**Kick-off: 750 W servo motor with encoder**

Our customer builds feed axes for a large packaging-machine maker and must reopen its prices every year. It needs a permanent-magnet AC servo motor with a built-in encoder: 20,000 a year at a factory cost of €75, with room to fall.

**Duty.** 750 W at 3,000 rpm, 2.39 N m continuous and 7.17 N m peak, with up to 5,000 rpm at less torque. The customer's drive gives 220 V, 4.5 A continuous and 13.5 A peak. The shaft carries 335 N sideways, 21 mm ahead of the mounting face, and 98 N along its axis. The axes are horizontal and needn't hold without power.

**Fit.** Standard 80 mm square flange: 70 h7 spigot 3 mm high, four 6.5 mm holes on a 90 mm circle. The shaft is 19 h6 and reaches 35 mm from the mounting face, with a 6 x 6 x 22 key and an M6 end thread. The motor may reach 160 mm behind the mounting face and 60 mm above the shaft axis, flexible leads excepted. Mass is at most 3.2 kg.

**Connections.** Two flying leads end in inline M20 x 1 connectors with four and nine male pins. The drive reads 2,500 lines as 5 V RS-422 pairs, with commutation signals on the same pairs after power-up. Each lead must stand a 100 N pull.

**Surroundings.** Dusty, splashed machines: IP54. Air reaches 40 °C, and the motor bolts to an aluminium plate of at least 300 x 300 x 10 mm. The housing must be earthed.

**Our shop.** We make small motors. We have no clean room, and the line can give each motor 30 minutes of handwork.

# The design

**What the numbers ask for**

2.39 N m at 3,000 rpm (314 rad/s) is 750 W, so the ratings agree. Three times that torque must come from 13.5 A. The side load acts 21 mm ahead of the mounting face. With bearing centres 10.5 and 101.5 mm behind that face, the front bearing carries 335 x 122.5 / 91 = 451 N and the rear one 116 N. That is light work for ball bearings, so the shaft diameter will choose them, not the load. The harder questions are torque from a short stack, heat beside an encoder, and cost.

**Torque inside 160 mm**

I choose twelve slots and ten poles with one coil on each tooth. Twelve slots with eight poles is the other simple choice, but its winding factor is 0.866 against 0.933. At similar total flux, my estimate of 2.47 N m hot would drop to 2.29 and miss the rating.

The stack is 59.5 mm long, 46 mm in the bore and 75 mm outside. An 80 mm stack would run cooler, but it would take the motor from 143 to over 163 mm.

A stator made of separate teeth takes more copper, but every tooth must be handled and joined. At €75 I keep the sheet whole and wind through the slot mouths, giving up a 1.8 mm lane for the needle. Each coil has 63 turns of 0.53 mm wire: 13.9 mm² of copper in a coil section of about 26 mm². Coils are wound in pairs, and two pairs in parallel make a phase of the star.

I estimate 37.8 V between lines at 1,000 rpm. That gives √3 x 37.8 / 104.7 = 0.63 N m per ampere, cold. At 5,000 rpm it makes 189 V, still under the 220 V supply. Warm magnets, saturation and drag leave an estimated 2.47 N m at 4.5 A and 7.23 N m at 13.5 A.

The stator sheets are 0.35 mm M270-35A and the rotor sheets 0.5 mm M400-50A. The volume pays for dies. With 170 sheets in one pack and 120 in the other, stacking by hand would use up the labour allowance, so half-sheared pegs lock each pack in its die. The last sheet is pierced at those places so that packs part.

On the rotor, twenty loaf-shaped neodymium magnets, 3 mm thick, are bonded on the flats of a ten-sided core. Bond alone is a risk, because a loose magnet would strike the stator, only 1.1 mm away. A 0.25 mm stainless sleeve backs it up. At 5,000 rpm each 6.7 g magnet pulls 0.0067 x 0.0204 x 524² = 38 N. Ten in a row load the sleeve to 380 / 2π / (0.25 x 30) = 8 MPa. Aluminium rings close both ends and give metal to drill for balance.

**A housing that opens from the back**

A deep cast body is one option. At 1.5° of draft, a 91 mm draw tapers 2.4 mm a side, and the bore needs more. I take a sawn 6063-T6 extrusion between two A380 die castings. Its screw ports come with the section. All three of its bores are cut in one chucking, and each casting has its bearing seat and inner spigot turned together, which keeps the rotor central in the gap.

Long tie screws would free the front flange whenever the rear shield came off. Separate M4 x 16 screws hold each end, with 11.6 mm of thread in front and 11.2 mm at the rear. The front heads lie in open pockets, 0.6 mm under the mounting face.

The body's corners are cut back 14 mm for the mounting screws. A 10 mm M6 head clears the rounded corner by 0.3 mm, so a plain washer doesn't fit.

The stack is 0.09 mm larger than its bore and goes into a warmed body. Aluminium outgrows steel by about 11 x 10⁻⁶ x 75 x 80 = 0.066 mm from 20 to 100 °C, so 0.024 mm of grip remains at nominal size. Tolerances can use that up, so the limits of bore and stack must be set before release. A dowel also keys the stack.

**Shaft and bearings**

The rotor's shaft passes through the front bearing, so that bearing needs more than a 19 mm bore: a 6204. Shoulders and retaining rings hold it both ways, and its outer ring is bonded. The rear 6202 slides in the shield, so the shaft can grow with heat. A wave spring presses it with 87 x 1.7 = 148 N, above the 98 N thrust.

The shaft is C45. At the 19 mm retaining-ring groove, the side load bends it with 335 x 24.5 = 8,200 N mm, or 12 MPa before the notch effect. Between the bearings a plain 19 mm shaft would bow about 0.004 mm, nothing against the gap. A lip seal runs on a 20 mm track ahead of the bearing. The track's hardening isn't in the model yet and must be specified.

**An encoder without a clean room**

An open disc and reading head would be cheaper to buy, but they need clean assembly and a gap that the motor's end play would disturb. I buy an enclosed unit, 35 mm across and 18 mm long, with its own bearings. An M4 screw draws it onto a 9 mm taper, and a leaf-spring tether stops its case from turning. Slots in the tether trim the zero.

The encoder's cover is die cast, with 23 fins along the draw. The shield separates the encoder from the phase wires.

**Leads under 60 mm**

Connectors standing on the housing would add their 46 mm length to its 40 mm half-height. Instead, each lead leaves through a low nylon block, and one mould serves both blocks. The blocks reach 51.6 and 50.4 mm above the axis. One rubber moulding seals block, lead and window.

A brass flange crimped on the jacket sits between two ribs of the block. At 100 N the ribs see about 100 / (2 x 1.15 x 6.5) = 7 MPa.

The common GX20 connector has the right thread and pins, but it isn't sealed and needs a dry place, which a splashed machine doesn't offer. Both leads therefore end in sealed M20 x 1 connectors, rated at least IP54 when mated. A gland nut at the back squeezes a rubber bush onto the jacket.

Behind the coils, a ring board joins the coil pairs, which saves hand-laid links. The three phase cores are soldered into slotted terminals. The earth core goes on through the shield to a lug on a bare, turned pad, with serrated washers.

**Order of work and service**

The wound, varnished stator enters the body from the rear, along the dowel. The power lead follows, is soldered from the open end, and gets its winding cover. The rotor is built into the front flange and goes in from the front. Then come the shield, earth lug and encoder, which is set to zero with direct current in two phases. The feedback plug is fitted with the cover drawn back.

An encoder can be changed on the machine, if the shaft is free to turn while its zero is set. The 1:10 taper grips by itself, so the hub also needs a jacking thread, which the model still lacks. A power lead needs unsoldering, and the front screws can be reached only with the motor off its mount.

**Check against the brief**

- Continuous and peak torque: to be tested. The estimates are 3% and 1% above the ratings, so the peak has almost no margin. If either falls short, the stack must grow; 17 mm of length is free.
- Speed: 189 V at 5,000 rpm leaves room under 220 V; to be tested under load.
- Shaft loads: met. At the groove, even a notch factor of 5 makes 60 MPa, against about 250 MPa of fatigue strength. With spring and thrust, the front bearing sees 0.56 x 451 + 1.9 x 246 = 720 N; its 12.8 kN rating gives about 31,000 hours at 3,000 rpm. The spring's 148 N exceeds the 98 N thrust.
- Flange, key and thread: met, as specified.
- Shaft: open. It reaches 35 mm, but only the outer 30 mm is 19 h6; a 20 mm shoulder follows. The customer must say whether its hubs clear that, or shoulder and seal must move back.
- Length: met, 143 mm of 160. Height: met, 51.6 mm of 60.
- Mass: about 2.8 kg estimated against 3.2; to be weighed.
- Connector thread and pins, and encoder signals: met by the bought parts.
- Lead pull: the crimp flange is rated at 150 N; the block and the connector's gland are to be tested at 100 N.
- IP54: to be tested on the motor with both connectors mated. Their rating holds only in sockets that match and seal with them. Before release they must be checked for price and for fit to the customer's sockets, which I haven't seen.
- Heat: to be tested. Each wire carries 2.25 A in 0.221 mm², about 10 A/mm², so the motor depends on its mount. Even on a smaller plate, 250 x 250 x 6 mm, I estimate 115 °C in the winding, but the encoder then sits just under its 100 °C limit. I wouldn't go below that plate.
- Earth: a direct lug; bond to be tested on every motor.
- No holding without power: no brake is fitted.
- No clean room: met by the enclosed encoder.
- Handwork of 30 minutes: to be timed.
- €75, with room to fall: not costed; quotes are needed before release. The whole stator sheet, the extruded body and the shared moulds for blocks and end insulators serve it.

design.py (build123d, millimetres) builds the pieces and their assembly, and ends with product, the parts list, where each made piece names the folder of its shop programs. Its other words: bodies: what moves as one, the first standing still; joins: how the copies of a body hold; joints: a tree, each at 0 in the pose drawn; cables: drawn only; order: each copy with the way it comes from, and how far; show: about six seconds of the product at work; stands: false if it is held, hung or bolted down; mounted: what a wall, door or bench holds; carries: the load of its use; yearly: how many are made in a year; spec: the ratings, loads, sizes and flows of such a product; drives: what moves each axis; tools: tool points with their payload. Part 1 of 2:

FILE: design.py
"""AC servo motor, 80 mm frame: 750 W, 220 V, 3,000 rpm, with a 2,500-line optical encoder."""
import math

from build123d import *


# Motor coordinates: z runs along the shaft from the mounting face to the cap, and y points up.
FRAME = 80
HALF = FRAME / 2
FLANGE_T, BODY_L, SHIELD_T = 9, 91, 9
Z_BODY = FLANGE_T
Z_SHIELD = Z_BODY + BODY_L
Z_BACK = Z_SHIELD + SHIELD_T
STOCK = 0.4                                     # on the machined faces of the castings
DRAFT, CORE_DRAFT, CAST_R = 1.5, 4, 0.7         # castings: outside and inside draft, inside corners
LEAD_IN = 0.5
SPIGOT_PLAY = 0.03                              # on diameter, off each inner spigot
SHEET_T, SHEET_SET = 1.0, 0.8                   # gaskets under the blocks, free and squeezed
TAP_DRILL = {2.5: 2.05, 3: 2.5, 4: 3.3, 6: 5.0}
CLEARANCE = {2.5: 2.9, 3: 3.4, 4: 4.5}

# Section of body and shield
RECESS, RECESS_R, EDGE_R = 14, 7, 1.5
PORT_NEAR, PORT_FAR = 21.5, 35.5                # two screw ports beside each recess
PORT_THREAD = 13.5                              # M4 depth
FRONT_BORE, STATOR_D, REAR_BORE = 74, 75, 76
RAW_BORE = 73                                   # as extruded
INNER_SPIGOT_L = 4.5
CORD, GROOVE_W, GROOVE_H, GROOVE_AT = 1.5, 2, 1.15, 1.2   # O-rings and their grooves

# Front flange, to the standard face of the 80 mm frame: spigot 70 h7, four holes 6.5 on PCD 90
FLANGE_R = 5
BOLT_PCD, BOLT_D = 90, 6.5
SPIGOT_D, SPIGOT_H = 70, 3
POCKET_W, POCKET_H = 9, 4.6                     # open pockets, left as cast, keep the front screws' heads under the mounting face
DISH_IN, DISH_OUT, DISH_FLOOR = 19.5, 32, -1    # ribbed dish in the spigot
WEB_Z, RIB_T = 3, 2.5
FRONT_HUB_R, FRONT_HUB_END, FRONT_RING_R = 27, 21.5, 34.5

# Bearings (bore, outside, width, inner ring's outside) on k5 journals in H7 seats, seal and retaining rings
FRONT_BEARING = (20, 47, 14, 28.6)              # 6204
REAR_BEARING = (15, 35, 11, 21.4)               # 6202
Z_FRONT_BEARING, Z_REAR_BEARING = 3.5, 96
Z_COLLAR = Z_FRONT_BEARING + FRONT_BEARING[2]
SEAL_D, SEAL_W = 32, 5
BORE_CLIP_D, BORE_CLIP_T, BORE_CLIP_SLOT = 49.5, 1.75, 1.85     # DIN 472, 47
SHAFT_CLIP_D, SHAFT_CLIP_T, SHAFT_CLIP_SLOT = 19, 1.2, 1.3      # DIN 471, 20
BOND_PLAY = 0.02                                # on diameter: the 6204's outer ring is bonded, and can neither creep nor shuttle
SPRING_GAP, SPRING_T, SPRING_TURNS = 2.3, 0.4, 3    # 87 N/mm x 1.7 = 148 N at 910 MPa; rated thrust and rotor's weight are 106 N

# Rear shield, from its joint face
SCREW_SINK, SCREW_SINK_D = 4.2, 7.3
SHIELD_RING_R, SHIELD_FLOOR, REAR_HUB_R, BOSS_Z, BOSS_D = 36, 5.5, 21.3, 2, 7
RELIEF_H = 0.7                                  # the inner spigot is cut back over the power cores
COVER_SPIGOT_D, COVER_SPIGOT_H = 54, 3
SHAFT_HOLE = 10
SPRING_SEAT = Z_REAR_BEARING + REAR_BEARING[2] + SPRING_GAP - Z_SHIELD
EARTH_R, EARTH_ANGLE = 22, 117                  # the earth lug lies on the turned, unpainted encoder pad
EARTH_WAY, EARTH_WAY_D = (0, 31), 6.5           # passes the earth core with its lug
PAD_THREAD, PAD_RUNOUT = 7.2, 1                 # M3 for the earth and tether screws
COVER_THREAD, COVER_RUNOUT = 4.8, 0.8           # blind, so that no water follows the cover screws in

# Finned encoder cover, from its joint face
Z_COVER = Z_BACK
FOOT_R, FOOT_T, SCALLOP_R = 39, 4, 3.7
CAP_R, CAP_L, CAP_EDGE, CAP_WALL = 28.6, 33.8, 3, 2.8
ROOM_R = 26.4
FIN_PLACES = 32
FIN_ROOT_T, FIN_END_T, FIN_EDGE = 2.7, 1.6, 0.6
FIN_KNEE, FIN_SHOULDER, FIN_END = (38.2, 27.6), (34.2, 30.4), 31.1
FIN_DROP, LOW_KNEE, LOW_SHOULDER = 2.2, (35.7, 29.2), (33.6, 30.6)    # four fins stand lower, beside the spare holes
COVER_SCREW_R = 33.5
TOWER_W, TOWER_TOP, TOWER_L = 30.6, 38.8, 30.3
DUCT_W, DUCT_R = 25, 34.5                       # inside the tower
SEAL_R, LOBE_R, LOBE_W, LOBE_BEND = 29.5, 36.5, 32, 5    # the O-ring runs inside the screws and round the duct

# Cable blocks: x across, y toward the flange, z up from the underside
BLOCK_W, BLOCK_L, BLOCK_H, BLOCK_TOP_W, BLOCK_FOOT = 30, 17, 10.8, 15, 1.2
BLOCK_CREASE, BLOCK_BEVEL, BLOCK_FACET = 4.2, 4.2, 1
BLOCK_SCREW_X, BLOCK_POCKET_D, BLOCK_SEAT = 10.5, 5.4, 2.5
BLOCK_WALL, BLOCK_STOP_D = 1.7, 5
Z_POWER_BLOCK, Z_SIGNAL_BLOCK = 93, 122
LEAD_SLOT, LEAD_HOLE, LEAD_HOLE_Y = 11, 7.5, 0.5    # the window passes the earth lug or the encoder plug
Z_POWER_HOLE, Z_SIGNAL_HOLE = Z_POWER_BLOCK - LEAD_HOLE_Y, Z_SIGNAL_BLOCK - LEAD_HOLE_Y
BLOCK_RIB_Y, BLOCK_RIB_T = -4.8, 1.1            # presses the gasket ahead of the seam between body and shield
ROOF_HOLES, TOWER_HOLES = 6, 8                  # depths that break through
LEAD_D, LEAD_RISE, OUTLET_Z = 5.5, 20, 5
GROMMET_W, GROMMET_L, GROMMET_BORE = 8.4, 2, 5
BOOT_D, BOOT_END_D, BOOT_L = 7.5, 6.8, 2.5      # the grommet runs on over the crimp barrel and the jacket
LINING_T, LINING_H = 0.9, 2                     # the seal lines the window
ANCHOR_W, ANCHOR_H, ANCHOR_T, ANCHOR_AT = 11.5, 6.5, 1, 3.4     # crimp flange, and its depth behind the outlet
CRIMP_D, CRIMP_BORE, CRIMP_L = 5.6, 4.8, 3.5    # its barrel, as crimped into the jacket
JACKET_IN = 6                                   # the jacket runs 1.6 past the crimp flange and insulates it from the cores
CHEEK_X, CHEEK_T = 4.6, 2.5                     # the ribs that hold the crimp flange

# Stator: 12 slots
SLOTS, STATOR_BORE, SHRINK = 12, 46, 0.09       # the body grows 0.06 more than the stack at 100 C
STATOR_SHEET, STATOR_SHEETS = 0.35, 170
STACK_L = STATOR_SHEET * STATOR_SHEETS
Z_STACK = 29.5
Z_STACK_END = Z_STACK + STACK_L
TOOTH_W, SHOE_X, YOKE_X, SLOT_MOUTH, SLOT_R = 5.5, 24.4, 32.3, 2.2, 0.3     # 1.6 T in the teeth
COIL_TURNS, COIL_OHMS = 63, 0.76                # of one tooth coil, cold
NEEDLE_LANE = 1.8                               # between two coils, which are laid in layers beside it
LINER_T, WEDGE_T, LINER_LAP = 0.25, 0.3, 2.5    # liners and wedges lap the end insulators
PIN_D, PIN_L, PIN_X, Z_PIN = 3, 6, 9.5, 86.5    # a dowel stands in the body's bore as a key, and the stack slides in along it
PIN_HOLE = PIN_D - 0.02                         # still tight in the hot body
NOTCH_W, NOTCH_Y = PIN_D + 0.2, HALF - PIN_L - 0.3
FUNNEL_H, FUNNEL_ANGLE = 2.5, 35                # on the front insulator: it leads the notch onto the dowel
PEG_R, PEG_HOLE = 34.2, 2
STATOR_LOCK_R, STATOR_LOCK_D, LOCK_H, LOCK_GRIP = 34.9, 2, 0.2, 0.02    # half-sheared pegs lock the sheets into a pack in the die
INSULATOR_H, INSULATOR_R, INSULATOR_T, SHOE_H, TURN_R = 8, 34.5, 2.8, 6.5, 0.3
LUG_ANGLES, LUG_W, LUG_R, LUG_H = (0, 150, 240), 2.6, 33.55, 3.1
LEAD_GAP = 10                                   # the power cores pass here, on top
BOARD_T = 1.6
RING_BOARD_IN, RING_BOARD_NOTCH = 23.5, 28.1
COIL_PIN_R, COIL_PIN_D, COIL_PIN_L, COIL_PIN_SEAT, COIL_PIN_GRIP = 33.4, 0.8, 8, 3.2, 0.01     # a knurl holds each pin
WRAP_W, WRAP_H = 2.8, 2                         # the notch in which a coil's end is wrapped round its pin
COIL_PAD_HOLE, PHASE_PAD_HOLE = 1.1, 1.6
PHASE_PADS = {"U": (5, 27.6), "V": (0, 26.3), "W": (-5, 27.6)}
TERMINAL_D, TERMINAL_H, TERMINAL_SLOT = 2.4, 4.2, 1.2
Z_RING_BOARD = Z_STACK_END + INSULATOR_H
Z_COIL_PIN = Z_RING_BOARD - WRAP_H - COIL_PIN_SEAT
HOOD_LAP, HOOD_ROOM, HOOD_T, GUARD_LAP = 3.5, 1.8, 1, 1.2

# Rotor: 10 poles
POLES, ROTOR_SHEET, ROTOR_SHEETS = 10, 0.5, 120
CORE_L = ROTOR_SHEET * ROTOR_SHEETS
Z_CORE = Z_STACK + (STACK_L - CORE_L) / 2
CORE_FLAT, CORE_BORE, NIB_H = 18.9, 19, 0.7
LIGHTENING_D, LIGHTENING_R = 6.5, 14.2          # the rotor's inertia is 1.5 kg cm2
ROTOR_LOCK_R, ROTOR_LOCK_D = 17.6, 1.5
MAGNET_W, MAGNET_R, MAGNET_ROWS = 10.8, 21.9, 2
SLEEVE_D, SLEEVE_T = 44.45, 0.25                # drawn tube of 1 3/4 inch, with a bond line of 0.075
RING_T, RING_D, RING_CHAMFER = 3, 43.8, 0.4
FRONT_RING_BORE = 22                            # passes over the knurl to a seat of its own

# Shaft: end 19 h6 x 35 with a DIN 6885 A key and an M6 hole
SHAFT_D, SHAFT_OUT = 19, 35
Z_SHOULDER = -SPIGOT_H - 2                      # a hub stops here, clear of spigot and seal
END_THREAD, END_HOLE, CENTRE_SINK = 15, 18, 0.4
KEY_W, KEY_L, KEY_DEPTH, Z_KEY = 6, 22, 3.5, -21
COLLAR_D, SEAT_GRIP = 26, 0.04
CORE_SEAT_D, RING_SEAT_D = CORE_BORE + SEAT_GRIP, FRONT_RING_BORE + SEAT_GRIP     # the core's seat is knurled
STUB_D, TAPER, TAPER_L = 9, 1 / 10, 9
STUB_THREAD, STUB_HOLE = 8, 10.5                # M4
Z_SHAFT_END = 123
Z_TAPER = Z_SHAFT_END - TAPER_L

# Encoder: an enclosed unit with its own bearings. It rides on the shaft, and a leaf-spring tether keeps it from turning
Z_PAD = Z_BACK + COVER_SPIGOT_H
Z_ENCODER = Z_TAPER + 1
ENCODER_D, ENCODER_H, ENCODER_EYE = 35, 18, 8
HUB_D, HUB_L = 12, 13
TETHER_T, TETHER_RISE, TETHER_W, TETHER_IN, TETHER_OUT, TETHER_SCREW_R = 0.3, 2, 11, 10, 16, 21
SOCKET_ANGLE, SOCKET_R, SOCKET_Z, SOCKET_DEPTH, SOCKET_PITCH = -45, 14, 14.5, 3.5, 1.25
PLUG_W, PLUG_T, PLUG_L = 7.9, 4.2, 5
PLUG_GRIP = 0.04                                # its friction lock

# Labels
LABEL_T = 0.15
LABEL_APEX, LABEL_CORNER = (2.2, 6.5), (12.3, -10.2, 3)
PLATE_SIZE = (50, 30)                           # rating plate

# Cable connectors, sealed, with an M20 x 1 nose; z is 0 at the mouth and negative behind it
NOSE_D, NOSE_BORE, NOSE_L, SHELL_D, NECK_D, SHELL_L, INSERT_Z = 19.8, 17, 7, 23, 12.5, 46, -11
KNURLS = ((-9, -18, SHELL_D), (-18.8, -27, SHELL_D - 1))
CLAMP_Z, NECK_STEP, PIN_TAIL, JACKET_END = -41, -36, -21, -33
TIED = [(0.5, 44, 87), (-4, 44, 94.5), (-2, 44, 100)]       # the three turns of the leads that a twist tie holds
TIE_W, TIE_T = 2.2, 0.6
POWER_PINS = [(x, y) for x in (-3, 3) for y in (-3, 3)]
SIGNAL_PINS = [(-3.4, 3.8), (0, 3.8), (3.4, 3.8), (-5.1, 0.2), (-1.7, 0.2), (1.7, 0.2), (5.1, 0.2), (-3.4, -3.6), (3.4, -3.6)]


def polar(r, angle):
    return r * math.cos(math.radians(angle)), r * math.sin(math.radians(angle))


def turned(point, angle):
    c, s = polar(1, angle)
    return point[0] * c - point[1] * s, point[0] * s + point[1] * c


def lean(length, angle):
    return length * math.tan(math.radians(angle))


SCREW_PORTS = [turned((PORT_FAR, PORT_NEAR), 90 * k) for k in range(4)]
SPARE_PORTS = [turned((PORT_NEAR, PORT_FAR), 90 * k) for k in range(4)]
BOLT_HOLES = [polar(BOLT_PCD / 2, 45 + 90 * k) for k in range(4)]
COVER_SCREWS = [polar(COVER_SCREW_R, 45 + 90 * k) for k in range(4)]
TETHER_SCREWS = [(TETHER_SCREW_R, 0), (-TETHER_SCREW_R, 0)]
PEGS = [polar(PEG_R, 45 + 90 * k) for k in range(4)]
EARTH = polar(EARTH_R, EARTH_ANGLE)
TEETH = [(k + 0.5) * 360 / SLOTS for k in range(SLOTS)]
COIL_PINS = [polar(COIL_PIN_R, a) for a in TEETH]
STATOR_LOCKS = [polar(STATOR_LOCK_R, a) for a in TEETH[::3]]
ROTOR_LOCKS = [polar(ROTOR_LOCK_R, (k + 0.5) * 360 / POLES) for k in range(0, POLES, 2)]


def section(points):
    """Half of a round piece's section, from (radius, z) points; a third number rounds that corner."""
    with BuildSketch(Plane.XZ, mode=Mode.PRIVATE) as half:
        with BuildLine():
            Polyline(*(p[:2] for p in points), close=True)
        make_face()
        for r, z, corner in (p for p in points if len(p) == 3):
            fillet(half.vertices().sort_by_distance((r, z, 0))[0], corner)
    return half.sketch


def trough(r0, r1, mouth, floor, slope, corner):
    """The section of a ring-shaped pocket, with draft and a rounded floor."""
    side = lean(abs(mouth - floor), slope)
    return section([(r0, mouth), (r0 + side, floor, corner), (r1 - side, floor, corner), (r1, mouth)])


def raw_spigot(r, face, end):
    """The section of a spigot as cast on a face: with stock, draft and a rounded root."""
    return section([(0, face), (r + 2, face), (r + 2, face + math.copysign(STOCK, end - face)), (r + STOCK + 0.2, face + math.copysign(STOCK, end - face), CAST_R), (r + STOCK, end), (0, end)])


def band(r0, r1, z0, z1):
    return section([(r0, z0), (r1, z0), (r1, z1), (r0, z1)])


def bore(points):
    """The room inside a bore's profile."""
    (r0, z0), (r1, z1) = points[0], points[-1]
    way = math.copysign(1, z1 - z0)
    return section([(0, z0 - way), (r0, z0 - way), *points, (r1, z1 + way), (0, z1 + way)])


def tapped(size, depth, drilled):
    """A blind tapped hole, down from z = 0, that ends in the drill's point."""
    core = TAP_DRILL[size] / 2
    with BuildPart(mode=Mode.PRIVATE) as hole:
        revolve(section([(0, 0), (size / 2, 0), (size / 2, -depth), (core, -depth), (core, -drilled), (0, -drilled - lean(core, 20))]), Axis.Z)
    return hole.part


def frame_outline():
    with BuildSketch(mode=Mode.PRIVATE) as outline:
        Rectangle(FRAME, FRAME)
        with GridLocations(FRAME, FRAME, 2, 2):
            RectangleRounded(2 * RECESS, 2 * RECESS, RECESS_R, mode=Mode.SUBTRACT)
        fillet([v for v in outline.vertices() if max(abs(v.X), abs(v.Y)) > HALF - 0.1], EDGE_R)
    return outline.sketch


# Front flange

FRONT_SPIGOT_R = (FRONT_BORE - SPIGOT_PLAY) / 2
FLANGE_FACE = [(SPIGOT_D / 2 - LEAD_IN, -SPIGOT_H), (SPIGOT_D / 2, LEAD_IN - SPIGOT_H), (SPIGOT_D / 2, 0), (FRAME * 0.72, 0)]
FLANGE_BACK = [(FRONT_SPIGOT_R - 0.4, FLANGE_T + INNER_SPIGOT_L), (FRONT_SPIGOT_R, FLANGE_T + INNER_SPIGOT_L - 0.7), (FRONT_SPIGOT_R, FLANGE_T), (FRAME * 0.72, FLANGE_T)]
SEAL_SEAT = [(SEAL_D / 2 + 0.3, -SPIGOT_H), (SEAL_D / 2, 0.7 - SPIGOT_H), (SEAL_D / 2, SEAL_W - SPIGOT_H), (SEAL_D / 2 - 1, SEAL_W - SPIGOT_H)]
FRONT_SEAT_R = (FRONT_BEARING[1] + BOND_PLAY) / 2
FRONT_SEAT = [(FRONT_SEAT_R + LEAD_IN, FRONT_HUB_END), (FRONT_SEAT_R, FRONT_HUB_END - LEAD_IN), (FRONT_SEAT_R, Z_FRONT_BEARING),
              (FRONT_BEARING[1] / 2 - 3, Z_FRONT_BEARING), (FRONT_BEARING[1] / 2 - 3.5, WEB_Z), (SEAL_D / 2 - 1, WEB_Z), (SEAL_D / 2 - 1, SEAL_W - SPIGOT_H)]
FLANGE_PARTING = FLANGE_T + STOCK


def flange_casting():
    front, ring_end = -SPIGOT_H - STOCK, FLANGE_T + INNER_SPIGOT_L
    seat_r, throat = FRONT_BEARING[1] / 2 - STOCK, SEAL_D / 2 - 1 - STOCK
    with BuildPart(mode=Mode.PRIVATE) as casting:
        with BuildSketch(Plane.XY.offset(FLANGE_PARTING)):
            RectangleRounded(FRAME, FRAME, FLANGE_R)
        extrude(amount=-FLANGE_T - 2 * STOCK, taper=DRAFT)
        revolve(raw_spigot(SPIGOT_D / 2, 0, front), Axis.Z)
        revolve(raw_spigot(FRONT_SPIGOT_R, FLANGE_T, ring_end), Axis.Z)
        # Room for the end turns, the bearing hub and its ribs
        revolve(band(0, FRONT_HUB_R + 2, FLANGE_T, FRONT_HUB_END), Axis.Z)
        revolve(trough(FRONT_HUB_R, FRONT_RING_R + 0.4, FRONT_HUB_END, WEB_Z, 3, 1.5), Axis.Z, mode=Mode.SUBTRACT)
        with BuildSketch(Plane.XY.offset(WEB_Z)):
            with PolarLocations((FRONT_HUB_R + FRONT_RING_R) / 2, 8, 22.5):
                Rectangle(10, RIB_T + 0.6)
        extrude(amount=FLANGE_T - WEB_Z, taper=CORE_DRAFT)
        revolve(section([(0, front), (throat + 0.7, front), (throat, WEB_Z - 1), (throat, WEB_Z + STOCK + LEAD_IN), (seat_r - 0.5, WEB_Z + STOCK + LEAD_IN, CAST_R),
                         (seat_r + 0.2, FRONT_HUB_END), (0, FRONT_HUB_END)]), Axis.Z, mode=Mode.SUBTRACT)
        # Dish in the spigot
        revolve(trough(DISH_IN, DISH_OUT, front, DISH_FLOOR, 20, 1.5), Axis.Z, mode=Mode.SUBTRACT)
        with BuildSketch(Plane.XY.offset(DISH_FLOOR)):
            with PolarLocations((DISH_IN + DISH_OUT) / 2, 4, 45):
                Rectangle(DISH_OUT - DISH_IN + 2, RIB_T + 0.5)
        extrude(amount=-1.5, taper=8)
        with BuildSketch(Plane.XY.offset(POCKET_H)):
            with PolarLocations(0, 4):
                with Locations((PORT_FAR + 5, PORT_NEAR)):
                    SlotCenterToCenter(10, POCKET_W - 0.6)
        extrude(amount=-POCKET_H - 1, taper=-CORE_DRAFT, mode=Mode.SUBTRACT)
        # Cored leads for the holes, and pockets that thin the corners
        for places, d, top in ((BOLT_HOLES, BOLT_D - 0.4, -STOCK), (SCREW_PORTS, CLEARANCE[4] - 0.4, POCKET_H)):
            with Locations([(x, y, top) for x, y in places]):
                Cone(d / 2, d / 2 - lean(FLANGE_PARTING - top, 3), FLANGE_PARTING - top, align=(Align.CENTER, Align.CENTER, Align.MIN), mode=Mode.SUBTRACT)
        with BuildSketch(Plane.XY.offset(-STOCK)):
            with Locations(SPARE_PORTS):
                Circle(3)
        extrude(amount=6.4, taper=CORE_DRAFT, mode=Mode.SUBTRACT)
    return casting.part


def make_front_flange():
    with BuildPart() as flange:
        add(flange_casting())
        far = FLANGE_FACE[-1][0]
        revolve(section([(0, -SPIGOT_H), *FLANGE_FACE, (far, -10), (0, -10)]), Axis.Z, mode=Mode.SUBTRACT)
        revolve(section([*FLANGE_BACK, (far, FLANGE_BACK[0][1])]), Axis.Z, mode=Mode.SUBTRACT)
        revolve(section([(0, -SPIGOT_H), *SEAL_SEAT, *FRONT_SEAT[-2::-1], (0, FRONT_HUB_END)]), Axis.Z, mode=Mode.SUBTRACT)
        revolve(band(0, BORE_CLIP_D / 2, Z_COLLAR, Z_COLLAR + BORE_CLIP_SLOT), Axis.Z, mode=Mode.SUBTRACT)
        revolve(band(FRONT_BORE / 2 - GROOVE_H, HALF, FLANGE_T + GROOVE_AT, FLANGE_T + GROOVE_AT + GROOVE_W), Axis.Z, mode=Mode.SUBTRACT)
        with Locations(BOLT_HOLES):
            Hole(BOLT_D / 2)
        with Locations(SCREW_PORTS):
            Hole(CLEARANCE[4] / 2)
    return flange.part


# Body

BODY_BORE = [(REAR_BORE / 2 + 0.35, BODY_L), (REAR_BORE / 2, BODY_L - 0.7), (REAR_BORE / 2, BODY_L - INNER_SPIGOT_L - 0.2), (STATOR_D / 2, BODY_L - INNER_SPIGOT_L - 1.2),
             (STATOR_D / 2, Z_STACK - Z_BODY), (FRONT_BORE / 2, Z_STACK - Z_BODY), (FRONT_BORE / 2, 0.7), (FRONT_BORE / 2 + 0.35, 0)]


def roof(height, z):
    """A plane on top of the motor, with y toward the flange."""
    return Plane((0, height, z), x_dir=(1, 0, 0), z_dir=(0, 1, 0))


def make_body():
    with BuildPart() as body:
        with BuildSketch():
            add(frame_outline())
            with Locations(SCREW_PORTS + SPARE_PORTS):
                Circle(TAP_DRILL[4] / 2, mode=Mode.SUBTRACT)
        extrude(amount=BODY_L)
        revolve(bore(BODY_BORE), Axis.Z, mode=Mode.SUBTRACT)
        with Locations([(x, y, z) for x, y in SCREW_PORTS for z in (0, BODY_L)]):
            Hole(2, PORT_THREAD)
        with BuildSketch(roof(HALF, Z_POWER_HOLE - Z_BODY)):
            SlotOverall(LEAD_SLOT, LEAD_HOLE)
        extrude(amount=-ROOF_HOLES, mode=Mode.SUBTRACT)
        with Locations(roof(HALF, Z_POWER_BLOCK - Z_BODY)):
            with GridLocations(2 * BLOCK_SCREW_X, 0, 2, 1):
                Hole(2.5 / 2, ROOF_HOLES)
        with Locations(roof(HALF, Z_PIN - Z_BODY)):
            with Locations((PIN_X, 0)):
                Hole(PIN_HOLE / 2, ROOF_HOLES)
    return body.part


# Rear shield

REAR_SPIGOT_R = (REAR_BORE - SPIGOT_PLAY) / 2
COVER_SPIGOT_R = (COVER_SPIGOT_D - SPIGOT_PLAY) / 2
PAD_Z = SHIELD_T + COVER_SPIGOT_H
SHIELD_FRONT = [(REAR_SPIGOT_R - 0.4, -INNER_SPIGOT_L), (REAR_SPIGOT_R, 0.7 - INNER_SPIGOT_L), (REAR_SPIGOT_R, 0), (FRAME * 0.62, 0)]
SHIELD_BACK = [(COVER_SPIGOT_R - 0.3, PAD_Z), (COVER_SPIGOT_R, PAD_Z - 0.3), (COVER_SPIGOT_R, SHIELD_T), (FRAME * 0.62, SHIELD_T)]
REAR_SEAT = [(REAR_BEARING[1] / 2 + LEAD_IN, -INNER_SPIGOT_L), (REAR_BEARING[1] / 2, LEAD_IN - INNER_SPIGOT_L), (REAR_BEARING[1] / 2, SPRING_SEAT),
             (SHAFT_HOLE / 2, SPRING_SEAT), (SHAFT_HOLE / 2, PAD_Z)]


def shield_casting():
    tip, back, top, seat_r = -INNER_SPIGOT_L, SHIELD_T + STOCK, PAD_Z + STOCK, REAR_BEARING[1] / 2 - STOCK
    with BuildPart(mode=Mode.PRIVATE) as casting:
        with BuildSketch(Plane.XY.offset(-STOCK)):
            add(frame_outline())
        extrude(amount=SHIELD_T + 2 * STOCK, taper=DRAFT)
        revolve(raw_spigot(REAR_SPIGOT_R - 0.1, 0, tip), Axis.Z)
        revolve(raw_spigot(COVER_SPIGOT_R, SHIELD_T, top), Axis.Z)
        # Room for the leads, the bearing hub, ribs and screw bosses
        revolve(trough(REAR_HUB_R, SHIELD_RING_R, tip, SHIELD_FLOOR, 3, 0.8), Axis.Z, mode=Mode.SUBTRACT)
        with BuildSketch(Plane.XY.offset(SHIELD_FLOOR)):
            with PolarLocations(COVER_SCREW_R + 1, 4, 45):
                SlotCenterToCenter(2, BOSS_D + 0.4)
            with PolarLocations(TETHER_SCREW_R - 0.5, 2):
                SlotCenterToCenter(1, BOSS_D + 0.4)
            with PolarLocations(EARTH_R - 0.5, 1, EARTH_ANGLE):
                SlotCenterToCenter(1, BOSS_D + 0.4)
        extrude(amount=BOSS_Z - SHIELD_FLOOR, taper=CORE_DRAFT)
        with BuildSketch(Plane.XY.offset(SHIELD_FLOOR)):
            with PolarLocations((REAR_HUB_R + COVER_SCREW_R) / 2, 4, 45):
                Rectangle(COVER_SCREW_R - REAR_HUB_R + 1, RIB_T + 0.3)
        extrude(amount=BOSS_Z + 1 - SHIELD_FLOOR, taper=CORE_DRAFT)
        with BuildSketch(Plane.XY.offset(tip)):
            with Locations((0, SHIELD_RING_R + 1)):
                Rectangle(LEAD_GAP, 7)
        extrude(amount=RELIEF_H, taper=45, mode=Mode.SUBTRACT)
        revolve(section([(0, tip), (seat_r + 0.2, tip), (seat_r - 0.45, SPRING_SEAT - STOCK, CAST_R), (SHAFT_HOLE / 2 - 0.3, SPRING_SEAT - STOCK), (SHAFT_HOLE / 2 - 0.75, top), (0, top)]), Axis.Z, mode=Mode.SUBTRACT)
        with Locations([(x, y, back) for x, y in SCREW_PORTS + SPARE_PORTS]):
            Cone(CLEARANCE[4] / 2 - 0.65, CLEARANCE[4] / 2 - 0.1, SHIELD_T + 2 * STOCK, align=(Align.CENTER, Align.CENTER, Align.MAX), mode=Mode.SUBTRACT)
        with BuildSketch(Plane.XY.offset(back)):
            with Locations(SCREW_PORTS):
                Circle(SCREW_SINK_D / 2 - 0.3)
        extrude(amount=-SCREW_SINK, taper=5, mode=Mode.SUBTRACT)
    return casting.part


def make_rear_shield():
    with BuildPart() as shield:
        add(shield_casting())
        far = SHIELD_FRONT[-1][0]
        revolve(section([*SHIELD_FRONT, (far, -INNER_SPIGOT_L)]), Axis.Z, mode=Mode.SUBTRACT)
        revolve(section([(0, PAD_Z), *SHIELD_BACK, (far, PAD_Z + 1), (0, PAD_Z + 1)]), Axis.Z, mode=Mode.SUBTRACT)
        revolve(bore(REAR_SEAT), Axis.Z, mode=Mode.SUBTRACT)
        revolve(band(REAR_BORE / 2 - GROOVE_H, HALF, -GROOVE_AT - GROOVE_W, -GROOVE_AT), Axis.Z, mode=Mode.SUBTRACT)
        with Locations([(x, y, SHIELD_T) for x, y in SCREW_PORTS]):
            CounterBoreHole(CLEARANCE[4] / 2, SCREW_SINK_D / 2, SCREW_SINK)
        with Locations([(x, y, SHIELD_T) for x, y in SPARE_PORTS]):
            CounterSinkHole(CLEARANCE[4] / 2, CLEARANCE[4] / 2 + LEAD_IN, counter_sink_angle=90)
        with Locations((*EARTH_WAY, SHIELD_T)):
            Hole(EARTH_WAY_D / 2, SHIELD_T - SHIELD_FLOOR + 1)
        with Locations([(x, y, SHIELD_T) for x, y in COVER_SCREWS]):
            add(tapped(3, COVER_THREAD, COVER_THREAD + COVER_RUNOUT), mode=Mode.SUBTRACT)
        with Locations([(x, y, PAD_Z) for x, y in (*TETHER_SCREWS, EARTH)]):
            add(tapped(3, PAD_THREAD, PAD_THREAD + PAD_RUNOUT), mode=Mode.SUBTRACT)
    return shield.part


# Encoder cover

COVER_SEAT = [(COVER_SPIGOT_D / 2 + 0.4, 0), (COVER_SPIGOT_D / 2, 0.4), (COVER_SPIGOT_D / 2, COVER_SPIGOT_H + 0.2), (ROOM_R - 1, COVER_SPIGOT_H + 0.2)]
FIN_ANGLES = [k * 360 / FIN_PLACES for k in range(FIN_PLACES) if k % 8 != 4 and abs(k - 8) > 2]
LOW_FINS = [a for a in FIN_ANGLES if a % 90 == 5 * 360 / FIN_PLACES]


def fin(drop, knee, shoulder):
    root = FOOT_T - 1
    ridge = [(FOOT_R - 0.1 - drop, root), knee, shoulder, (CAP_R - 1, FIN_END)]
    with BuildPart(mode=Mode.PRIVATE) as blade:
        extrude(section([(CAP_R - 1, root), *ridge]), FIN_ROOT_T, both=True)
        with BuildSketch(Plane.YZ):
            Polygon((-FIN_ROOT_T / 2, 0), (FIN_ROOT_T / 2, 0), (FIN_END_T / 2, CAP_L - 2), (-FIN_END_T / 2, CAP_L - 2), align=None)
        extrude(amount=HALF, mode=Mode.INTERSECT)
        fillet([e for e in blade.edges() if abs(e.center().Y) > 0.1 and e.center().X > CAP_R and e.center().Z > FOOT_T], FIN_EDGE)
    return blade.part


def duct_outline():
    with BuildSketch(mode=Mode.PRIVATE) as duct:
        Circle(DUCT_R)
        with Locations((0, 12)):
            Rectangle(DUCT_W, HALF, align=(Align.CENTER, Align.MIN), mode=Mode.INTERSECT)
        fillet(duct.vertices().group_by(Axis.Y)[-1], 1.5)
    return duct.sketch


def seal_path():
    with BuildSketch(mode=Mode.PRIVATE) as inside:
        Circle(LOBE_R)
        Rectangle(LOBE_W, HALF, align=(Align.CENTER, Align.MIN), mode=Mode.INTERSECT)
        Circle(SEAL_R)
        fillet(inside.vertices().filter_by(lambda v: v.Y > SEAL_R / 2), LOBE_BEND)
    return inside.sketch


def cover_casting():
    cap_root = CAP_R + lean(CAP_L - FOOT_T, DRAFT)
    with BuildPart(mode=Mode.PRIVATE) as casting:
        with Locations(Rot(0, 0, 90)):
            add(revolve(section([(0, -STOCK), (FOOT_R + 0.2, -STOCK), (FOOT_R, FOOT_T, 0.7), (cap_root, FOOT_T, 1), (CAP_R, CAP_L, CAP_EDGE), (0, CAP_L)]), Axis.Z, mode=Mode.PRIVATE))
        with Locations([Rot(0, 0, a) for a in FIN_ANGLES if a not in LOW_FINS]):
            add(fin(0, FIN_KNEE, FIN_SHOULDER))
        with Locations([Rot(0, 0, a) for a in LOW_FINS]):
            add(fin(FIN_DROP, LOW_KNEE, LOW_SHOULDER))
        fillet([e for e in casting.edges() if math.hypot(e.center().X, e.center().Y) < cap_root and FOOT_T + 5 < e.center().Z < CAP_L - 5 and e.geom_type != GeomType.LINE], CAST_R)
        # Webs fill the wedges between the tower and its neighbouring fins
        web = section([(CAP_R - 1, FOOT_T - 1), (cap_root + 3.6, FOOT_T - 1), (CAP_R + 3.3, FIN_KNEE[1], 1), (CAP_R - 1, FIN_KNEE[1])])
        revolve(web.rotate(Axis.Z, LOW_FINS[0]), Axis.Z, 2 * (90 - LOW_FINS[0]))
        with BuildPart() as tower:
            with BuildSketch(Plane.XY.offset(-STOCK)):
                with Locations((0, TOWER_TOP + 0.3 + lean(TOWER_L, 2))):
                    RectangleRounded(TOWER_W, 23, 2, align=(Align.CENTER, Align.MAX))
            extrude(amount=TOWER_L + STOCK, taper=2)
            fillet(tower.edges().group_by(Axis.Z)[-1], 0.6)
        # The rim is scalloped beside the shield's screws and spare holes
        with Locations([(x, y, -STOCK) for x, y in SCREW_PORTS + SPARE_PORTS]):
            Cone(SCALLOP_R, SCALLOP_R + lean(CAP_L, 1), CAP_L, align=(Align.CENTER, Align.CENTER, Align.MIN), mode=Mode.SUBTRACT)
        # The encoder's room, and the duct to the cable block
        revolve(section([(0, -STOCK), (ROOM_R, -STOCK), (ROOM_R - lean(CAP_L - CAP_WALL, 1.8), CAP_L - CAP_WALL, 1.5), (0, CAP_L - CAP_WALL)]), Axis.Z, mode=Mode.SUBTRACT)
        with BuildSketch(Plane.XY.offset(-STOCK)):
            add(duct_outline())
        extrude(amount=TOWER_L + STOCK - CAP_WALL, taper=1.9, mode=Mode.SUBTRACT)
    return casting.part


def make_encoder_cover():
    with BuildPart() as cover:
        add(cover_casting())
        revolve(section([(0, -2), (FRAME, -2), (FRAME, 0), *COVER_SEAT, (0, COVER_SEAT[-1][1])]), Axis.Z, mode=Mode.SUBTRACT)
        with Locations(roof(TOWER_TOP, 0)):
            Box(FRAME, FRAME, 5, align=(Align.CENTER, Align.CENTER, Align.MIN), mode=Mode.SUBTRACT)
        with Locations(COVER_SCREWS):
            Hole(CLEARANCE[3] / 2, FOOT_T + 1)
        with BuildSketch():
            offset(seal_path(), GROOVE_W / 2)
            offset(seal_path(), -GROOVE_W / 2, mode=Mode.SUBTRACT)
        extrude(amount=GROOVE_H, mode=Mode.SUBTRACT)
        with BuildSketch(roof(TOWER_TOP, Z_SIGNAL_HOLE - Z_COVER)):
            SlotOverall(LEAD_SLOT, LEAD_HOLE)
        extrude(amount=-TOWER_HOLES, mode=Mode.SUBTRACT)
        with Locations(roof(TOWER_TOP, Z_SIGNAL_BLOCK - Z_COVER)):
            with GridLocations(2 * BLOCK_SCREW_X, 0, 2, 1):
                Hole(2.5 / 2, TOWER_HOLES)
    return cover.part


def make_warning_label():
    apex_y, apex_r = LABEL_APEX
    x, y, r = LABEL_CORNER
    side = math.degrees(math.atan2(x, apex_y - y) - math.asin((apex_r - r) / math.hypot(x, apex_y - y)))
    with BuildPart() as label:
        with BuildSketch() as outline:
            corner = x + r / math.tan(math.radians(90 - side) / 2)
            Polygon((-corner, y - r), (corner, y - r), (0, apex_y + apex_r / math.sin(math.radians(side))), align=None)
            fillet(outline.vertices().sort_by(Axis.Y)[-1], apex_r)
            fillet(outline.vertices().group_by(Axis.Y)[0], r)
        extrude(amount=LABEL_T)
    return label.part


def make_rating_plate():
    with BuildPart() as plate:
        with BuildSketch():
            RectangleRounded(*PLATE_SIZE, 2)
        extrude(amount=LABEL_T)
    return plate.part


# Cable blocks

def block_form(inset, bottom):
    """The block's faceted form, or the room that lies a wall's thickness inside it."""
    w, top_w, l, h = BLOCK_W / 2 - inset * 1.25, BLOCK_TOP_W / 2 - inset / 2, BLOCK_L / 2 - inset, BLOCK_H - inset
    foot, crease, draft = BLOCK_FOOT - inset / 8, BLOCK_CREASE - inset / 4, 0.03
    with BuildPart(mode=Mode.PRIVATE) as form:
        with BuildSketch(Plane.XZ):
            Polygon((-w, bottom), (w, bottom), (w - foot * draft, foot), (top_w, h), (-top_w, h), (foot * draft - w, foot), align=None)
        extrude(amount=BLOCK_L, both=True)
        with BuildSketch(Plane.YZ):
            Polygon((-l, bottom), (l, bottom), (l - h * draft, h), (BLOCK_BEVEL * (h - crease) / (BLOCK_H - BLOCK_CREASE) - l, h), (crease * draft - l, crease), align=None)
        extrude(amount=BLOCK_W, both=True, mode=Mode.INTERSECT)
        if not inset:
            chamfer([e for e in form.edges() if e.center().Y < -l / 2 and abs(e.center().X) > top_w], BLOCK_FACET)
    return form.part


def arch(width, top, y0, y1):
    """The outlet's round-topped section, from y0 to y1."""
    with BuildPart(mode=Mode.PRIVATE) as shape:
        with BuildSketch(Plane.XZ.offset(-y0)) as outline:
            Polygon((-width / 2 - 0.3, 0), (width / 2 + 0.3, 0), (width / 2, top), (-width / 2, top), align=None)
            fillet(outline.vertices().group_by(Axis.Y)[-1], 3)
        extrude(amount=y0 - y1)
    return shape.part


BLOCK_SCREWS = [(BLOCK_SCREW_X, 0), (-BLOCK_SCREW_X, 0)]
OUTLET_TOP = BLOCK_H - BLOCK_WALL - 0.2
OUTLET = Plane((0, BLOCK_L / 2, OUTLET_Z), x_dir=(1, 0, 0), z_dir=(0, *polar(1, LEAD_RISE)))


def block_room():
    with BuildPart(mode=Mode.PRIVATE) as room:
        add(block_form(BLOCK_WALL, 0))
        with BuildSketch():
            with PolarLocations(BLOCK_SCREW_X + 2, 2):
                SlotCenterToCenter(4, BLOCK_POCKET_D + 2.4)
        extrude(amount=BLOCK_H, taper=-1.5, mode=Mode.SUBTRACT)
        with BuildSketch():
            with Locations((0, BLOCK_RIB_Y)):
                Rectangle(BLOCK_W, BLOCK_RIB_T)
            with Locations([(x, BLOCK_RIB_Y / 2) for x in (-BLOCK_W / 2, BLOCK_W / 2)]):
                Rectangle(BLOCK_W - 2 * BLOCK_SCREW_X + BLOCK_POCKET_D, -BLOCK_RIB_Y)
        extrude(amount=BLOCK_H, taper=-1, mode=Mode.SUBTRACT)
        # Two ribs with a pocket for the crimp flange take pull, push and twist of the lead
        with BuildSketch():
            with GridLocations(2 * CHEEK_X + CHEEK_T, 0, 2, 1):
                Rectangle(CHEEK_T, BLOCK_L / 2, align=(Align.CENTER, Align.MIN))
        extrude(amount=BLOCK_H, taper=-1, mode=Mode.SUBTRACT)
        low, high, back = (tuple(OUTLET.from_local_coords((0, y, -z)))[1:] for y, z in
                           ((ANCHOR_H / 2 + 1, ANCHOR_AT), (-ANCHOR_H / 2 - 0.1, ANCHOR_AT), (-ANCHOR_H / 2 - 0.1, ANCHOR_AT + ANCHOR_T + 0.2)))
        with BuildSketch(Plane.YZ):
            Polygon(low, high, back, (back[0] - 0.15, low[1]), align=None)
        extrude(amount=ANCHOR_W / 2 + 0.15, both=True)
    return room.part


def make_cable_block():
    with BuildPart() as block:
        add(block_form(0, 0))
        add(block_room(), mode=Mode.SUBTRACT)
        add(arch(GROMMET_W, OUTLET_TOP, BLOCK_L / 2 - GROMMET_L, BLOCK_L), mode=Mode.SUBTRACT)
        with BuildSketch(Plane.XY.offset(BLOCK_SEAT)):
            with Locations(BLOCK_SCREWS):
                Circle(BLOCK_POCKET_D / 2 - 0.1)
        extrude(amount=BLOCK_H, taper=-1, mode=Mode.SUBTRACT)
        # Two collars stop on the metal and set the seal's squeeze
        with BuildSketch():
            with Locations(BLOCK_SCREWS):
                Circle(BLOCK_STOP_D / 2)
        extrude(amount=-SHEET_SET, taper=2)
        with Locations(BLOCK_SCREWS):
            Hole(CLEARANCE[2.5] / 2)
    return block.part


def make_outlet_seal():
    """Gasket, grommet and the window's lining in one: the block presses it onto the motor and round the lead."""
    with BuildPart() as seal:
        with BuildSketch(Plane.XY.offset(-SHEET_SET)):
            with BuildLine():
                w, l = BLOCK_W / 2 - 0.1, BLOCK_L / 2 - 0.1
                Polyline((w, l), (-w, l), (-w, BLOCK_FACET - l), (BLOCK_FACET - w, -l), (w - BLOCK_FACET, -l), (w, BLOCK_FACET - l), close=True)
            make_face()
            with Locations(BLOCK_SCREWS):
                Circle(BLOCK_STOP_D / 2 + 0.1, mode=Mode.SUBTRACT)
        extrude(amount=SHEET_T)
        window = Plane((0, LEAD_HOLE_Y, -SHEET_SET - LINING_H))
        with BuildSketch(window):
            SlotOverall(LEAD_SLOT, LEAD_HOLE)
        extrude(amount=LINING_H)
        with BuildSketch(window):
            SlotOverall(LEAD_SLOT - 2 * LINING_T, LEAD_HOLE - 2 * LINING_T)
        extrude(amount=LINING_H + SHEET_T, mode=Mode.SUBTRACT)
        chamfer(seal.faces().sort_by(Axis.Z)[0].outer_wire().edges(), 0.3)
        add(arch(GROMMET_W + 0.2, OUTLET_TOP + 0.15, BLOCK_L / 2 - GROMMET_L, l))
        with BuildPart():
            with Locations(OUTLET.offset(BOOT_L)):
                Cone(BOOT_D / 2, BOOT_END_D / 2, BOOT_L + GROMMET_L, align=(Align.CENTER, Align.CENTER, Align.MAX))
            split(bisect_by=Plane.XZ.offset(-l), keep=Keep.BOTTOM)
        with Locations(OUTLET.offset(BOOT_L)):
            Hole(GROMMET_BORE / 2, BOOT_L + JACKET_IN)
    return seal.part


def make_lead_anchor():
    """Crimped into the jacket, which swells behind it. Its origin is the outlet's"""
    with BuildPart() as anchor:
        with BuildSketch(Plane.XY.offset(-ANCHOR_AT)):
            RectangleRounded(ANCHOR_W, ANCHOR_H, 0.5)
            Circle(CRIMP_BORE / 2, mode=Mode.SUBTRACT)
        extrude(amount=-ANCHOR_T)
        revolve(band(CRIMP_BORE / 2, CRIMP_D / 2, -ANCHOR_AT, CRIMP_L - ANCHOR_AT), Axis.Z)
        chamfer(anchor.faces().sort_by(Axis.Z)[0].inner_wires()[0].edges(), (LEAD_D - CRIMP_BORE) / 2)
    return anchor.part


# Stator

def slot_corners(inset=0.0):
    """One side of the slot that lies along x, from its mouth to the middle of its floor."""
    half = 180 / SLOTS
    side, shoe, yoke = -TOOTH_W / 2 - inset, SHOE_X + inset, YOKE_X - inset
    lip = SLOT_MOUTH / 2 / math.cos(math.radians(half)) - lean(shoe, half)
    return [turned(p, half) for p in ((shoe, lip), (shoe, side), (yoke, side), (yoke, -lean(yoke, half)))]


def slot_outline(inset=0.0):
    side = [(STATOR_BORE / 2 - 1.5, SLOT_MOUTH / 2), *slot_corners(inset)]
    return [(x, -y) for x, y in side[:-1]] + side[::-1]


def interlocked(outline, thickness, places, d, last):
    """A sheet with half-sheared pegs. The last of a pack is pierced there instead, so that the packs part."""
    standing = (Align.CENTER, Align.CENTER, Align.MIN)
    with BuildPart() as sheet:
        extrude(outline, thickness)
        with Locations(places):
            Cylinder(d / 2, thickness if last else LOCK_H, align=standing, mode=Mode.SUBTRACT)
        if not last:
            with Locations([(x, y, thickness) for x, y in places]):
                Cylinder((d + LOCK_GRIP) / 2, LOCK_H, align=standing)
    return sheet.part


def stator_outline():
    with BuildSketch(mode=Mode.PRIVATE) as slot:
        Polygon(*slot_outline(), align=None)
        fillet(slot.vertices().filter_by(lambda v: abs(v.Y) > SLOT_MOUTH), SLOT_R)
    with BuildSketch(mode=Mode.PRIVATE) as outline:
        Circle((STATOR_D + SHRINK) / 2)
        Circle(STATOR_BORE / 2, mode=Mode.SUBTRACT)
        with PolarLocations(0, SLOTS):
            add(slot.sketch, mode=Mode.SUBTRACT)
        with Locations(PEGS):
            Circle(PEG_HOLE / 2, mode=Mode.SUBTRACT)
        with Locations((PIN_X, NOTCH_Y)):
            Rectangle(NOTCH_W, PIN_L, align=(Align.CENTER, Align.MIN), mode=Mode.SUBTRACT)
    return outline.sketch


def make_stator_lamination():
    return interlocked(stator_outline(), STATOR_SHEET, STATOR_LOCKS, STATOR_LOCK_D, last=False)


def make_stator_end_lamination():
    return interlocked(stator_outline(), STATOR_SHEET, STATOR_LOCKS, STATOR_LOCK_D, last=True)


def make_slot_liner():
    outer, inner = slot_outline()[1:-1], slot_outline(LINER_T)[1:-1]
    with BuildPart() as liner:
        with BuildSketch() as fold:
            Polygon(*outer, *inner[::-1], align=None)
            fillet(fold.vertices().filter_by(lambda v: any(math.dist((v.X, v.Y), p) < 0.01 and abs(p[1]) > SLOT_MOUTH for p in outer)), SLOT_R)
        extrude(amount=STACK_L + 2 * LINER_LAP)
    return liner.part


COIL_IN, COIL_OUT, COIL_HALF = SHOE_X + LINER_T + WEDGE_T + 0.05, YOKE_X - LINER_T, TOOTH_W / 2 + LINER_T


def make_slot_wedge():
    """Pushed in after winding: its fold parts the two coils, and its wings shut the mouth and lap the liner's lips."""
    half, faces = 180 / SLOTS, []
    for wing, blade, end in ((SHOE_X + LINER_T + WEDGE_T, NEEDLE_LANE / 2, COIL_OUT - 0.05), (SHOE_X + LINER_T, NEEDLE_LANE / 2 - WEDGE_T, COIL_OUT - 0.1 - WEDGE_T)):
        side = [turned((wing, -COIL_HALF - 0.1), half), *((x / math.cos(math.radians(half)) - lean(blade, half), blade) for x in (wing, end))]
        faces.append([(x, -y) for x, y in side] + side[::-1])
    with BuildPart() as wedge:
        with BuildSketch():
            Polygon(*faces[0], *faces[1][::-1], align=None)
        extrude(amount=STACK_L + 2 * LINER_LAP)
    return wedge.part


def make_end_insulator():
    with BuildPart() as insulator:
        revolve(band(0, INSULATOR_R + 1.7, 0, 1), Axis.Z)
        pad = section([(INSULATOR_R - 1, 0), (FRONT_BORE / 2 - 0.25, 0), (FRONT_BORE / 2 - 0.4, FUNNEL_H), (INSULATOR_R - 1, FUNNEL_H)])
        revolve(pad.rotate(Axis.Z, TEETH[3] - 10), Axis.Z, 20)
        with BuildSketch(Plane.XZ.offset(-NOTCH_Y)):
            throat, mouth = NOTCH_W / 2, NOTCH_W / 2 + lean(FUNNEL_H, FUNNEL_ANGLE)
            with Locations((-PIN_X, 0)):
                Polygon((-throat, 0), (throat, 0), (mouth, FUNNEL_H), (-mouth, FUNNEL_H), align=None)
        extrude(amount=-PIN_L, mode=Mode.SUBTRACT)
        revolve(section([(0, 0), (INSULATOR_R + 0.1, 0), (INSULATOR_R, INSULATOR_H), (0, INSULATOR_H)]), Axis.Z)
        with BuildSketch():
            RegularPolygon(YOKE_X, SLOTS, major_radius=False)
        extrude(amount=INSULATOR_H, taper=-0.7, mode=Mode.SUBTRACT)
        with BuildPart(mode=Mode.PRIVATE) as tooth:
            with BuildSketch(Plane.YZ.offset(SHOE_X - 0.5)) as saddle:
                Rectangle(TOOTH_W, INSULATOR_T, align=(Align.CENTER, Align.MIN))
                fillet(saddle.vertices().group_by(Axis.Y)[-1], 0.8)
            extrude(amount=YOKE_X - SHOE_X + 1)
            with BuildSketch():
                with Locations((SHOE_X, 0)):
                    Rectangle(1.2, 10, align=(Align.MAX, Align.CENTER))
                    Rectangle(COIL_IN - SHOE_X, TOOTH_W - 2, align=(Align.MIN, Align.CENTER))     # keeps the wedge's way free of wire
            extrude(amount=SHOE_H, taper=0.7)
        with PolarLocations(0, SLOTS, TEETH[0]):
            add(tooth.part)
        with BuildSketch(Plane.XY.offset(1)):
            with Locations((0, INSULATOR_R)):
                Rectangle(LEAD_GAP, 7)
        extrude(amount=INSULATOR_H, taper=-2, mode=Mode.SUBTRACT)
        with BuildSketch(Plane.XY.offset(INSULATOR_H - WRAP_H)):
            with PolarLocations(COIL_PIN_R, SLOTS, TEETH[0]):
                Rectangle(4, WRAP_W)
        extrude(amount=WRAP_H, taper=-3, mode=Mode.SUBTRACT)
        with Locations([(x, y, INSULATOR_H - WRAP_H) for x, y in COIL_PINS]):
            Hole((COIL_PIN_D - COIL_PIN_GRIP) / 2, COIL_PIN_SEAT)
        with Locations(PEGS):
            Cone(PEG_HOLE / 2 - 0.2, PEG_HOLE / 2 - 0.1, 2.5, align=(Align.CENTER, Align.CENTER, Align.MAX))
        with BuildSketch(Plane.XY.offset(INSULATOR_H)):
            with Locations([Location(polar(LUG_R, a), a) for a in LUG_ANGLES]):
                Rectangle(0.9, LUG_W, align=(Align.MIN, Align.CENTER))
        extrude(amount=LUG_H, taper=1)
    return insulator.part


def make_coil():
    """The turns of 0.53 mm wire round one tooth, drawn as one solid"""
    long, half = STACK_L + 2 * INSULATOR_T, 180 / SLOTS
    with BuildPart() as coil:
        for x in (COIL_IN, COIL_OUT):
            build = lean(x, half) - NEEDLE_LANE / 2 / math.cos(math.radians(half)) - COIL_HALF
            with BuildSketch(Plane.YZ.offset(x)):
                RectangleRounded(2 * (COIL_HALF + build), long + 2 * build, build + TURN_R)
        loft(ruled=True)
        with BuildSketch(Plane.YZ):
            RectangleRounded(2 * COIL_HALF, long, TURN_R)
        extrude(amount=HALF, mode=Mode.SUBTRACT)
    return coil.part


def make_coil_pin():
    r = COIL_PIN_D / 2
    with BuildPart() as pin:
        revolve(section([(0, 0), (r / 3, 0), (r, LEAD_IN), (r, COIL_PIN_L - LEAD_IN), (r / 3, COIL_PIN_L), (0, COIL_PIN_L)]), Axis.Z)
    return pin.part


def make_phase_terminal():
    """Its origin lies on the back of the connection board; a core is laid into the slot and soldered."""
    with BuildPart() as terminal:
        revolve(band(0, TERMINAL_D / 2, 0, TERMINAL_H), Axis.Z)
        revolve(band(0, PHASE_PAD_HOLE / 2 - 0.04, -BOARD_T, 0), Axis.Z)
        with Locations((0, 0, TERMINAL_H)):
            Box(TERMINAL_SLOT, TERMINAL_D, TERMINAL_H, mode=Mode.SUBTRACT)
    return terminal.part

def make_connection_board():
    with BuildPart() as board:
        with BuildSketch():
            Circle(INSULATOR_R)
            Circle(RING_BOARD_IN, mode=Mode.SUBTRACT)
            with Locations((0, RING_BOARD_NOTCH + LEAD_GAP)):
                RectangleRounded(LEAD_GAP, 2 * LEAD_GAP, 3.5, mode=Mode.SUBTRACT)
            with Locations([Location(polar(LUG_R - 0.15, a), a) for a in LUG_ANGLES]):
                RectangleRounded(5, LUG_W + 0.3, 0.5, align=(Align.MIN, Align.CENTER), mode=Mode.SUBTRACT)
            for places, hole in ((COIL_PINS, COIL_PAD_HOLE), (PHASE_PADS.values(), PHASE_PAD_HOLE)):
                with Locations(*places):
                    Circle(hole / 2, mode=Mode.SUBTRACT)
        extrude(amount=BOARD_T)
    return board.part


def hood_gap():
    """The power cores pass under the skirt here; what is left of it keeps them off the shield's spigot."""
    with BuildPart(mode=Mode.PRIVATE) as gap:
        with BuildSketch(Plane.XY.offset(-BOARD_T - HOOD_LAP)):
            with Locations((0, INSULATOR_R)):
                Rectangle(LEAD_GAP - 1, 5)
        extrude(amount=HOOD_LAP - GUARD_LAP, taper=10)
    return gap.part


def make_winding_cover():
    """Its origin lies on the back of the connection board."""
    skirt, inner, low, top = INSULATOR_R + 0.1, RING_BOARD_IN - 0.15, -BOARD_T - HOOD_LAP, HOOD_ROOM + HOOD_T
    with BuildPart() as hood:
        revolve(section([(skirt + 0.1, low), (skirt + HOOD_T + 0.05, low), (skirt + HOOD_T - 0.15, top), (inner - HOOD_T + 0.1, top), (inner - HOOD_T, -BOARD_T), (inner - 0.05, -BOARD_T),
                         (inner, 0), (inner + 0.7, 0), (inner + 0.75, HOOD_ROOM), (skirt, HOOD_ROOM)]), Axis.Z)
        add(hood_gap(), mode=Mode.SUBTRACT)
        with BuildSketch(Plane.XY.offset(top)):    # fences the phase terminals and the earth core
            with Locations((0, (skirt + inner) / 2)):
                RectangleRounded(LEAD_GAP + 4, skirt - inner - 2, 3)
        extrude(amount=-HOOD_T, taper=2, mode=Mode.SUBTRACT)
    return hood.part


# Rotor

def core_outline():
    flat = [(CORE_FLAT + NIB_H, -MAGNET_W / 2 - 0.1), (CORE_FLAT, -MAGNET_W / 2 - 0.1), (CORE_FLAT, MAGNET_W / 2 + 0.1), (CORE_FLAT + NIB_H, MAGNET_W / 2 + 0.1)]
    return [turned(p, k * 360 / POLES) for k in range(POLES) for p in flat]


def rotor_outline():
    with BuildSketch(mode=Mode.PRIVATE) as outline:
        Polygon(*core_outline(), align=None)
        Circle(CORE_BORE / 2, mode=Mode.SUBTRACT)
        with PolarLocations(LIGHTENING_R, POLES):
            Circle(LIGHTENING_D / 2, mode=Mode.SUBTRACT)
    return outline.sketch


def make_rotor_lamination():
    return interlocked(rotor_outline(), ROTOR_SHEET, ROTOR_LOCKS, ROTOR_LOCK_D, last=False)


def make_rotor_end_lamination():
    return interlocked(rotor_outline(), ROTOR_SHEET, ROTOR_LOCKS, ROTOR_LOCK_D, last=True)


def make_magnet():
    with BuildPart() as magnet:
        with BuildSketch():
            Circle(MAGNET_R)
            with Locations((CORE_FLAT, 0)):
                Rectangle(MAGNET_R, MAGNET_W, align=(Align.MIN, Align.CENTER), mode=Mode.INTERSECT)
        extrude(amount=CORE_L / MAGNET_ROWS)
    return magnet.part


def make_magnet_sleeve():
    with BuildPart() as sleeve:
        revolve(band(SLEEVE_D / 2 - SLEEVE_T, SLEEVE_D / 2, 0, CORE_L + 2 * RING_T - 1), Axis.Z)
    return sleeve.part


def make_balance_ring(hole=CORE_BORE):
    with BuildPart() as ring:
        revolve(band(hole / 2, RING_D / 2, 0, RING_T), Axis.Z)
        chamfer(ring.edges().filter_by(GeomType.CIRCLE), RING_CHAMFER)
    return ring.part


def make_front_balance_ring():
    return make_balance_ring(FRONT_RING_BORE)


def taper_r(length):
    return (STUB_D - TAPER * length) / 2


Z_CORE_SEAT = Z_CORE - RING_T
Z_STUB = Z_REAR_BEARING + REAR_BEARING[2] + 0.5
SHAFT_FRONT = [(SHAFT_D / 2 - 1, -SHAFT_OUT), (SHAFT_D / 2, 1 - SHAFT_OUT), (SHAFT_D / 2, Z_SHOULDER), (FRONT_BEARING[0] / 2 - 0.1, Z_SHOULDER), (FRONT_BEARING[0] / 2, Z_SHOULDER + LEAD_IN),
               (FRONT_BEARING[0] / 2, Z_COLLAR), (COLLAR_D / 2 - 0.3, Z_COLLAR), (COLLAR_D / 2, Z_COLLAR + 0.3), (COLLAR_D / 2, Z_CORE_SEAT)]
SHAFT_TAPER = [(taper_r(TAPER_L - LEAD_IN), Z_SHAFT_END - LEAD_IN), (STUB_D / 2, Z_TAPER)]
SHAFT_REAR = [(taper_r(TAPER_L) - LEAD_IN, Z_SHAFT_END), *SHAFT_TAPER, (STUB_D / 2, Z_STUB), (REAR_BEARING[0] / 2 - LEAD_IN, Z_STUB), (REAR_BEARING[0] / 2, Z_STUB - LEAD_IN),
              (REAR_BEARING[0] / 2, Z_REAR_BEARING), (CORE_SEAT_D / 2 - 0.3, Z_REAR_BEARING), (CORE_SEAT_D / 2, Z_REAR_BEARING - 1), (CORE_SEAT_D / 2, Z_CORE - 0.3),
              (RING_SEAT_D / 2 - 0.2, Z_CORE - 0.3), (RING_SEAT_D / 2, Z_CORE - 0.6), (RING_SEAT_D / 2, Z_CORE_SEAT), (COLLAR_D / 2, Z_CORE_SEAT)]


def make_shaft():
    with BuildPart() as shaft:
        revolve(section([(0, -SHAFT_OUT), *SHAFT_FRONT, *SHAFT_REAR[-2::-1], (0, Z_SHAFT_END)]), Axis.Z)
        revolve(band(SHAFT_CLIP_D / 2, COLLAR_D / 2, Z_FRONT_BEARING - SHAFT_CLIP_SLOT, Z_FRONT_BEARING), Axis.Z, mode=Mode.SUBTRACT)
        with BuildSketch(roof(SHAFT_D / 2 - KEY_DEPTH, Z_KEY)):
            SlotOverall(KEY_L, KEY_W, rotation=90)
        extrude(amount=KEY_W, mode=Mode.SUBTRACT)
        for end, size, thread, drilled in ((Location((0, 0, -SHAFT_OUT), (180, 0, 0)), 6, END_THREAD, END_HOLE), (Pos(0, 0, Z_SHAFT_END), 4, STUB_THREAD, STUB_HOLE)):
            with Locations(end):
                add(tapped(size, thread, drilled), mode=Mode.SUBTRACT)
                CounterSinkHole(TAP_DRILL[size] / 2, size / 2 + CENTRE_SINK, 2, counter_sink_angle=90)
    return shaft.part


def make_key():
    with BuildPart() as key:
        with BuildSketch():
            SlotOverall(KEY_L, KEY_W, rotation=90)
        extrude(amount=KEY_W)
        chamfer(key.edges().group_by(Axis.Z)[-1], 0.3)
    return key.part


# Encoder

SOCKET = Plane((*polar(SOCKET_R - SOCKET_DEPTH, SOCKET_ANGLE), SOCKET_Z), x_dir=(*polar(1, SOCKET_ANGLE + 90), 0), z_dir=(*polar(1, SOCKET_ANGLE), 0))


def plug_outline(width):
    with BuildSketch(mode=Mode.PRIVATE) as outline:
        Rectangle(width, PLUG_T)
        chamfer(outline.vertices().group_by(Axis.Y)[-1], 0.8)     # its key
    return outline.sketch
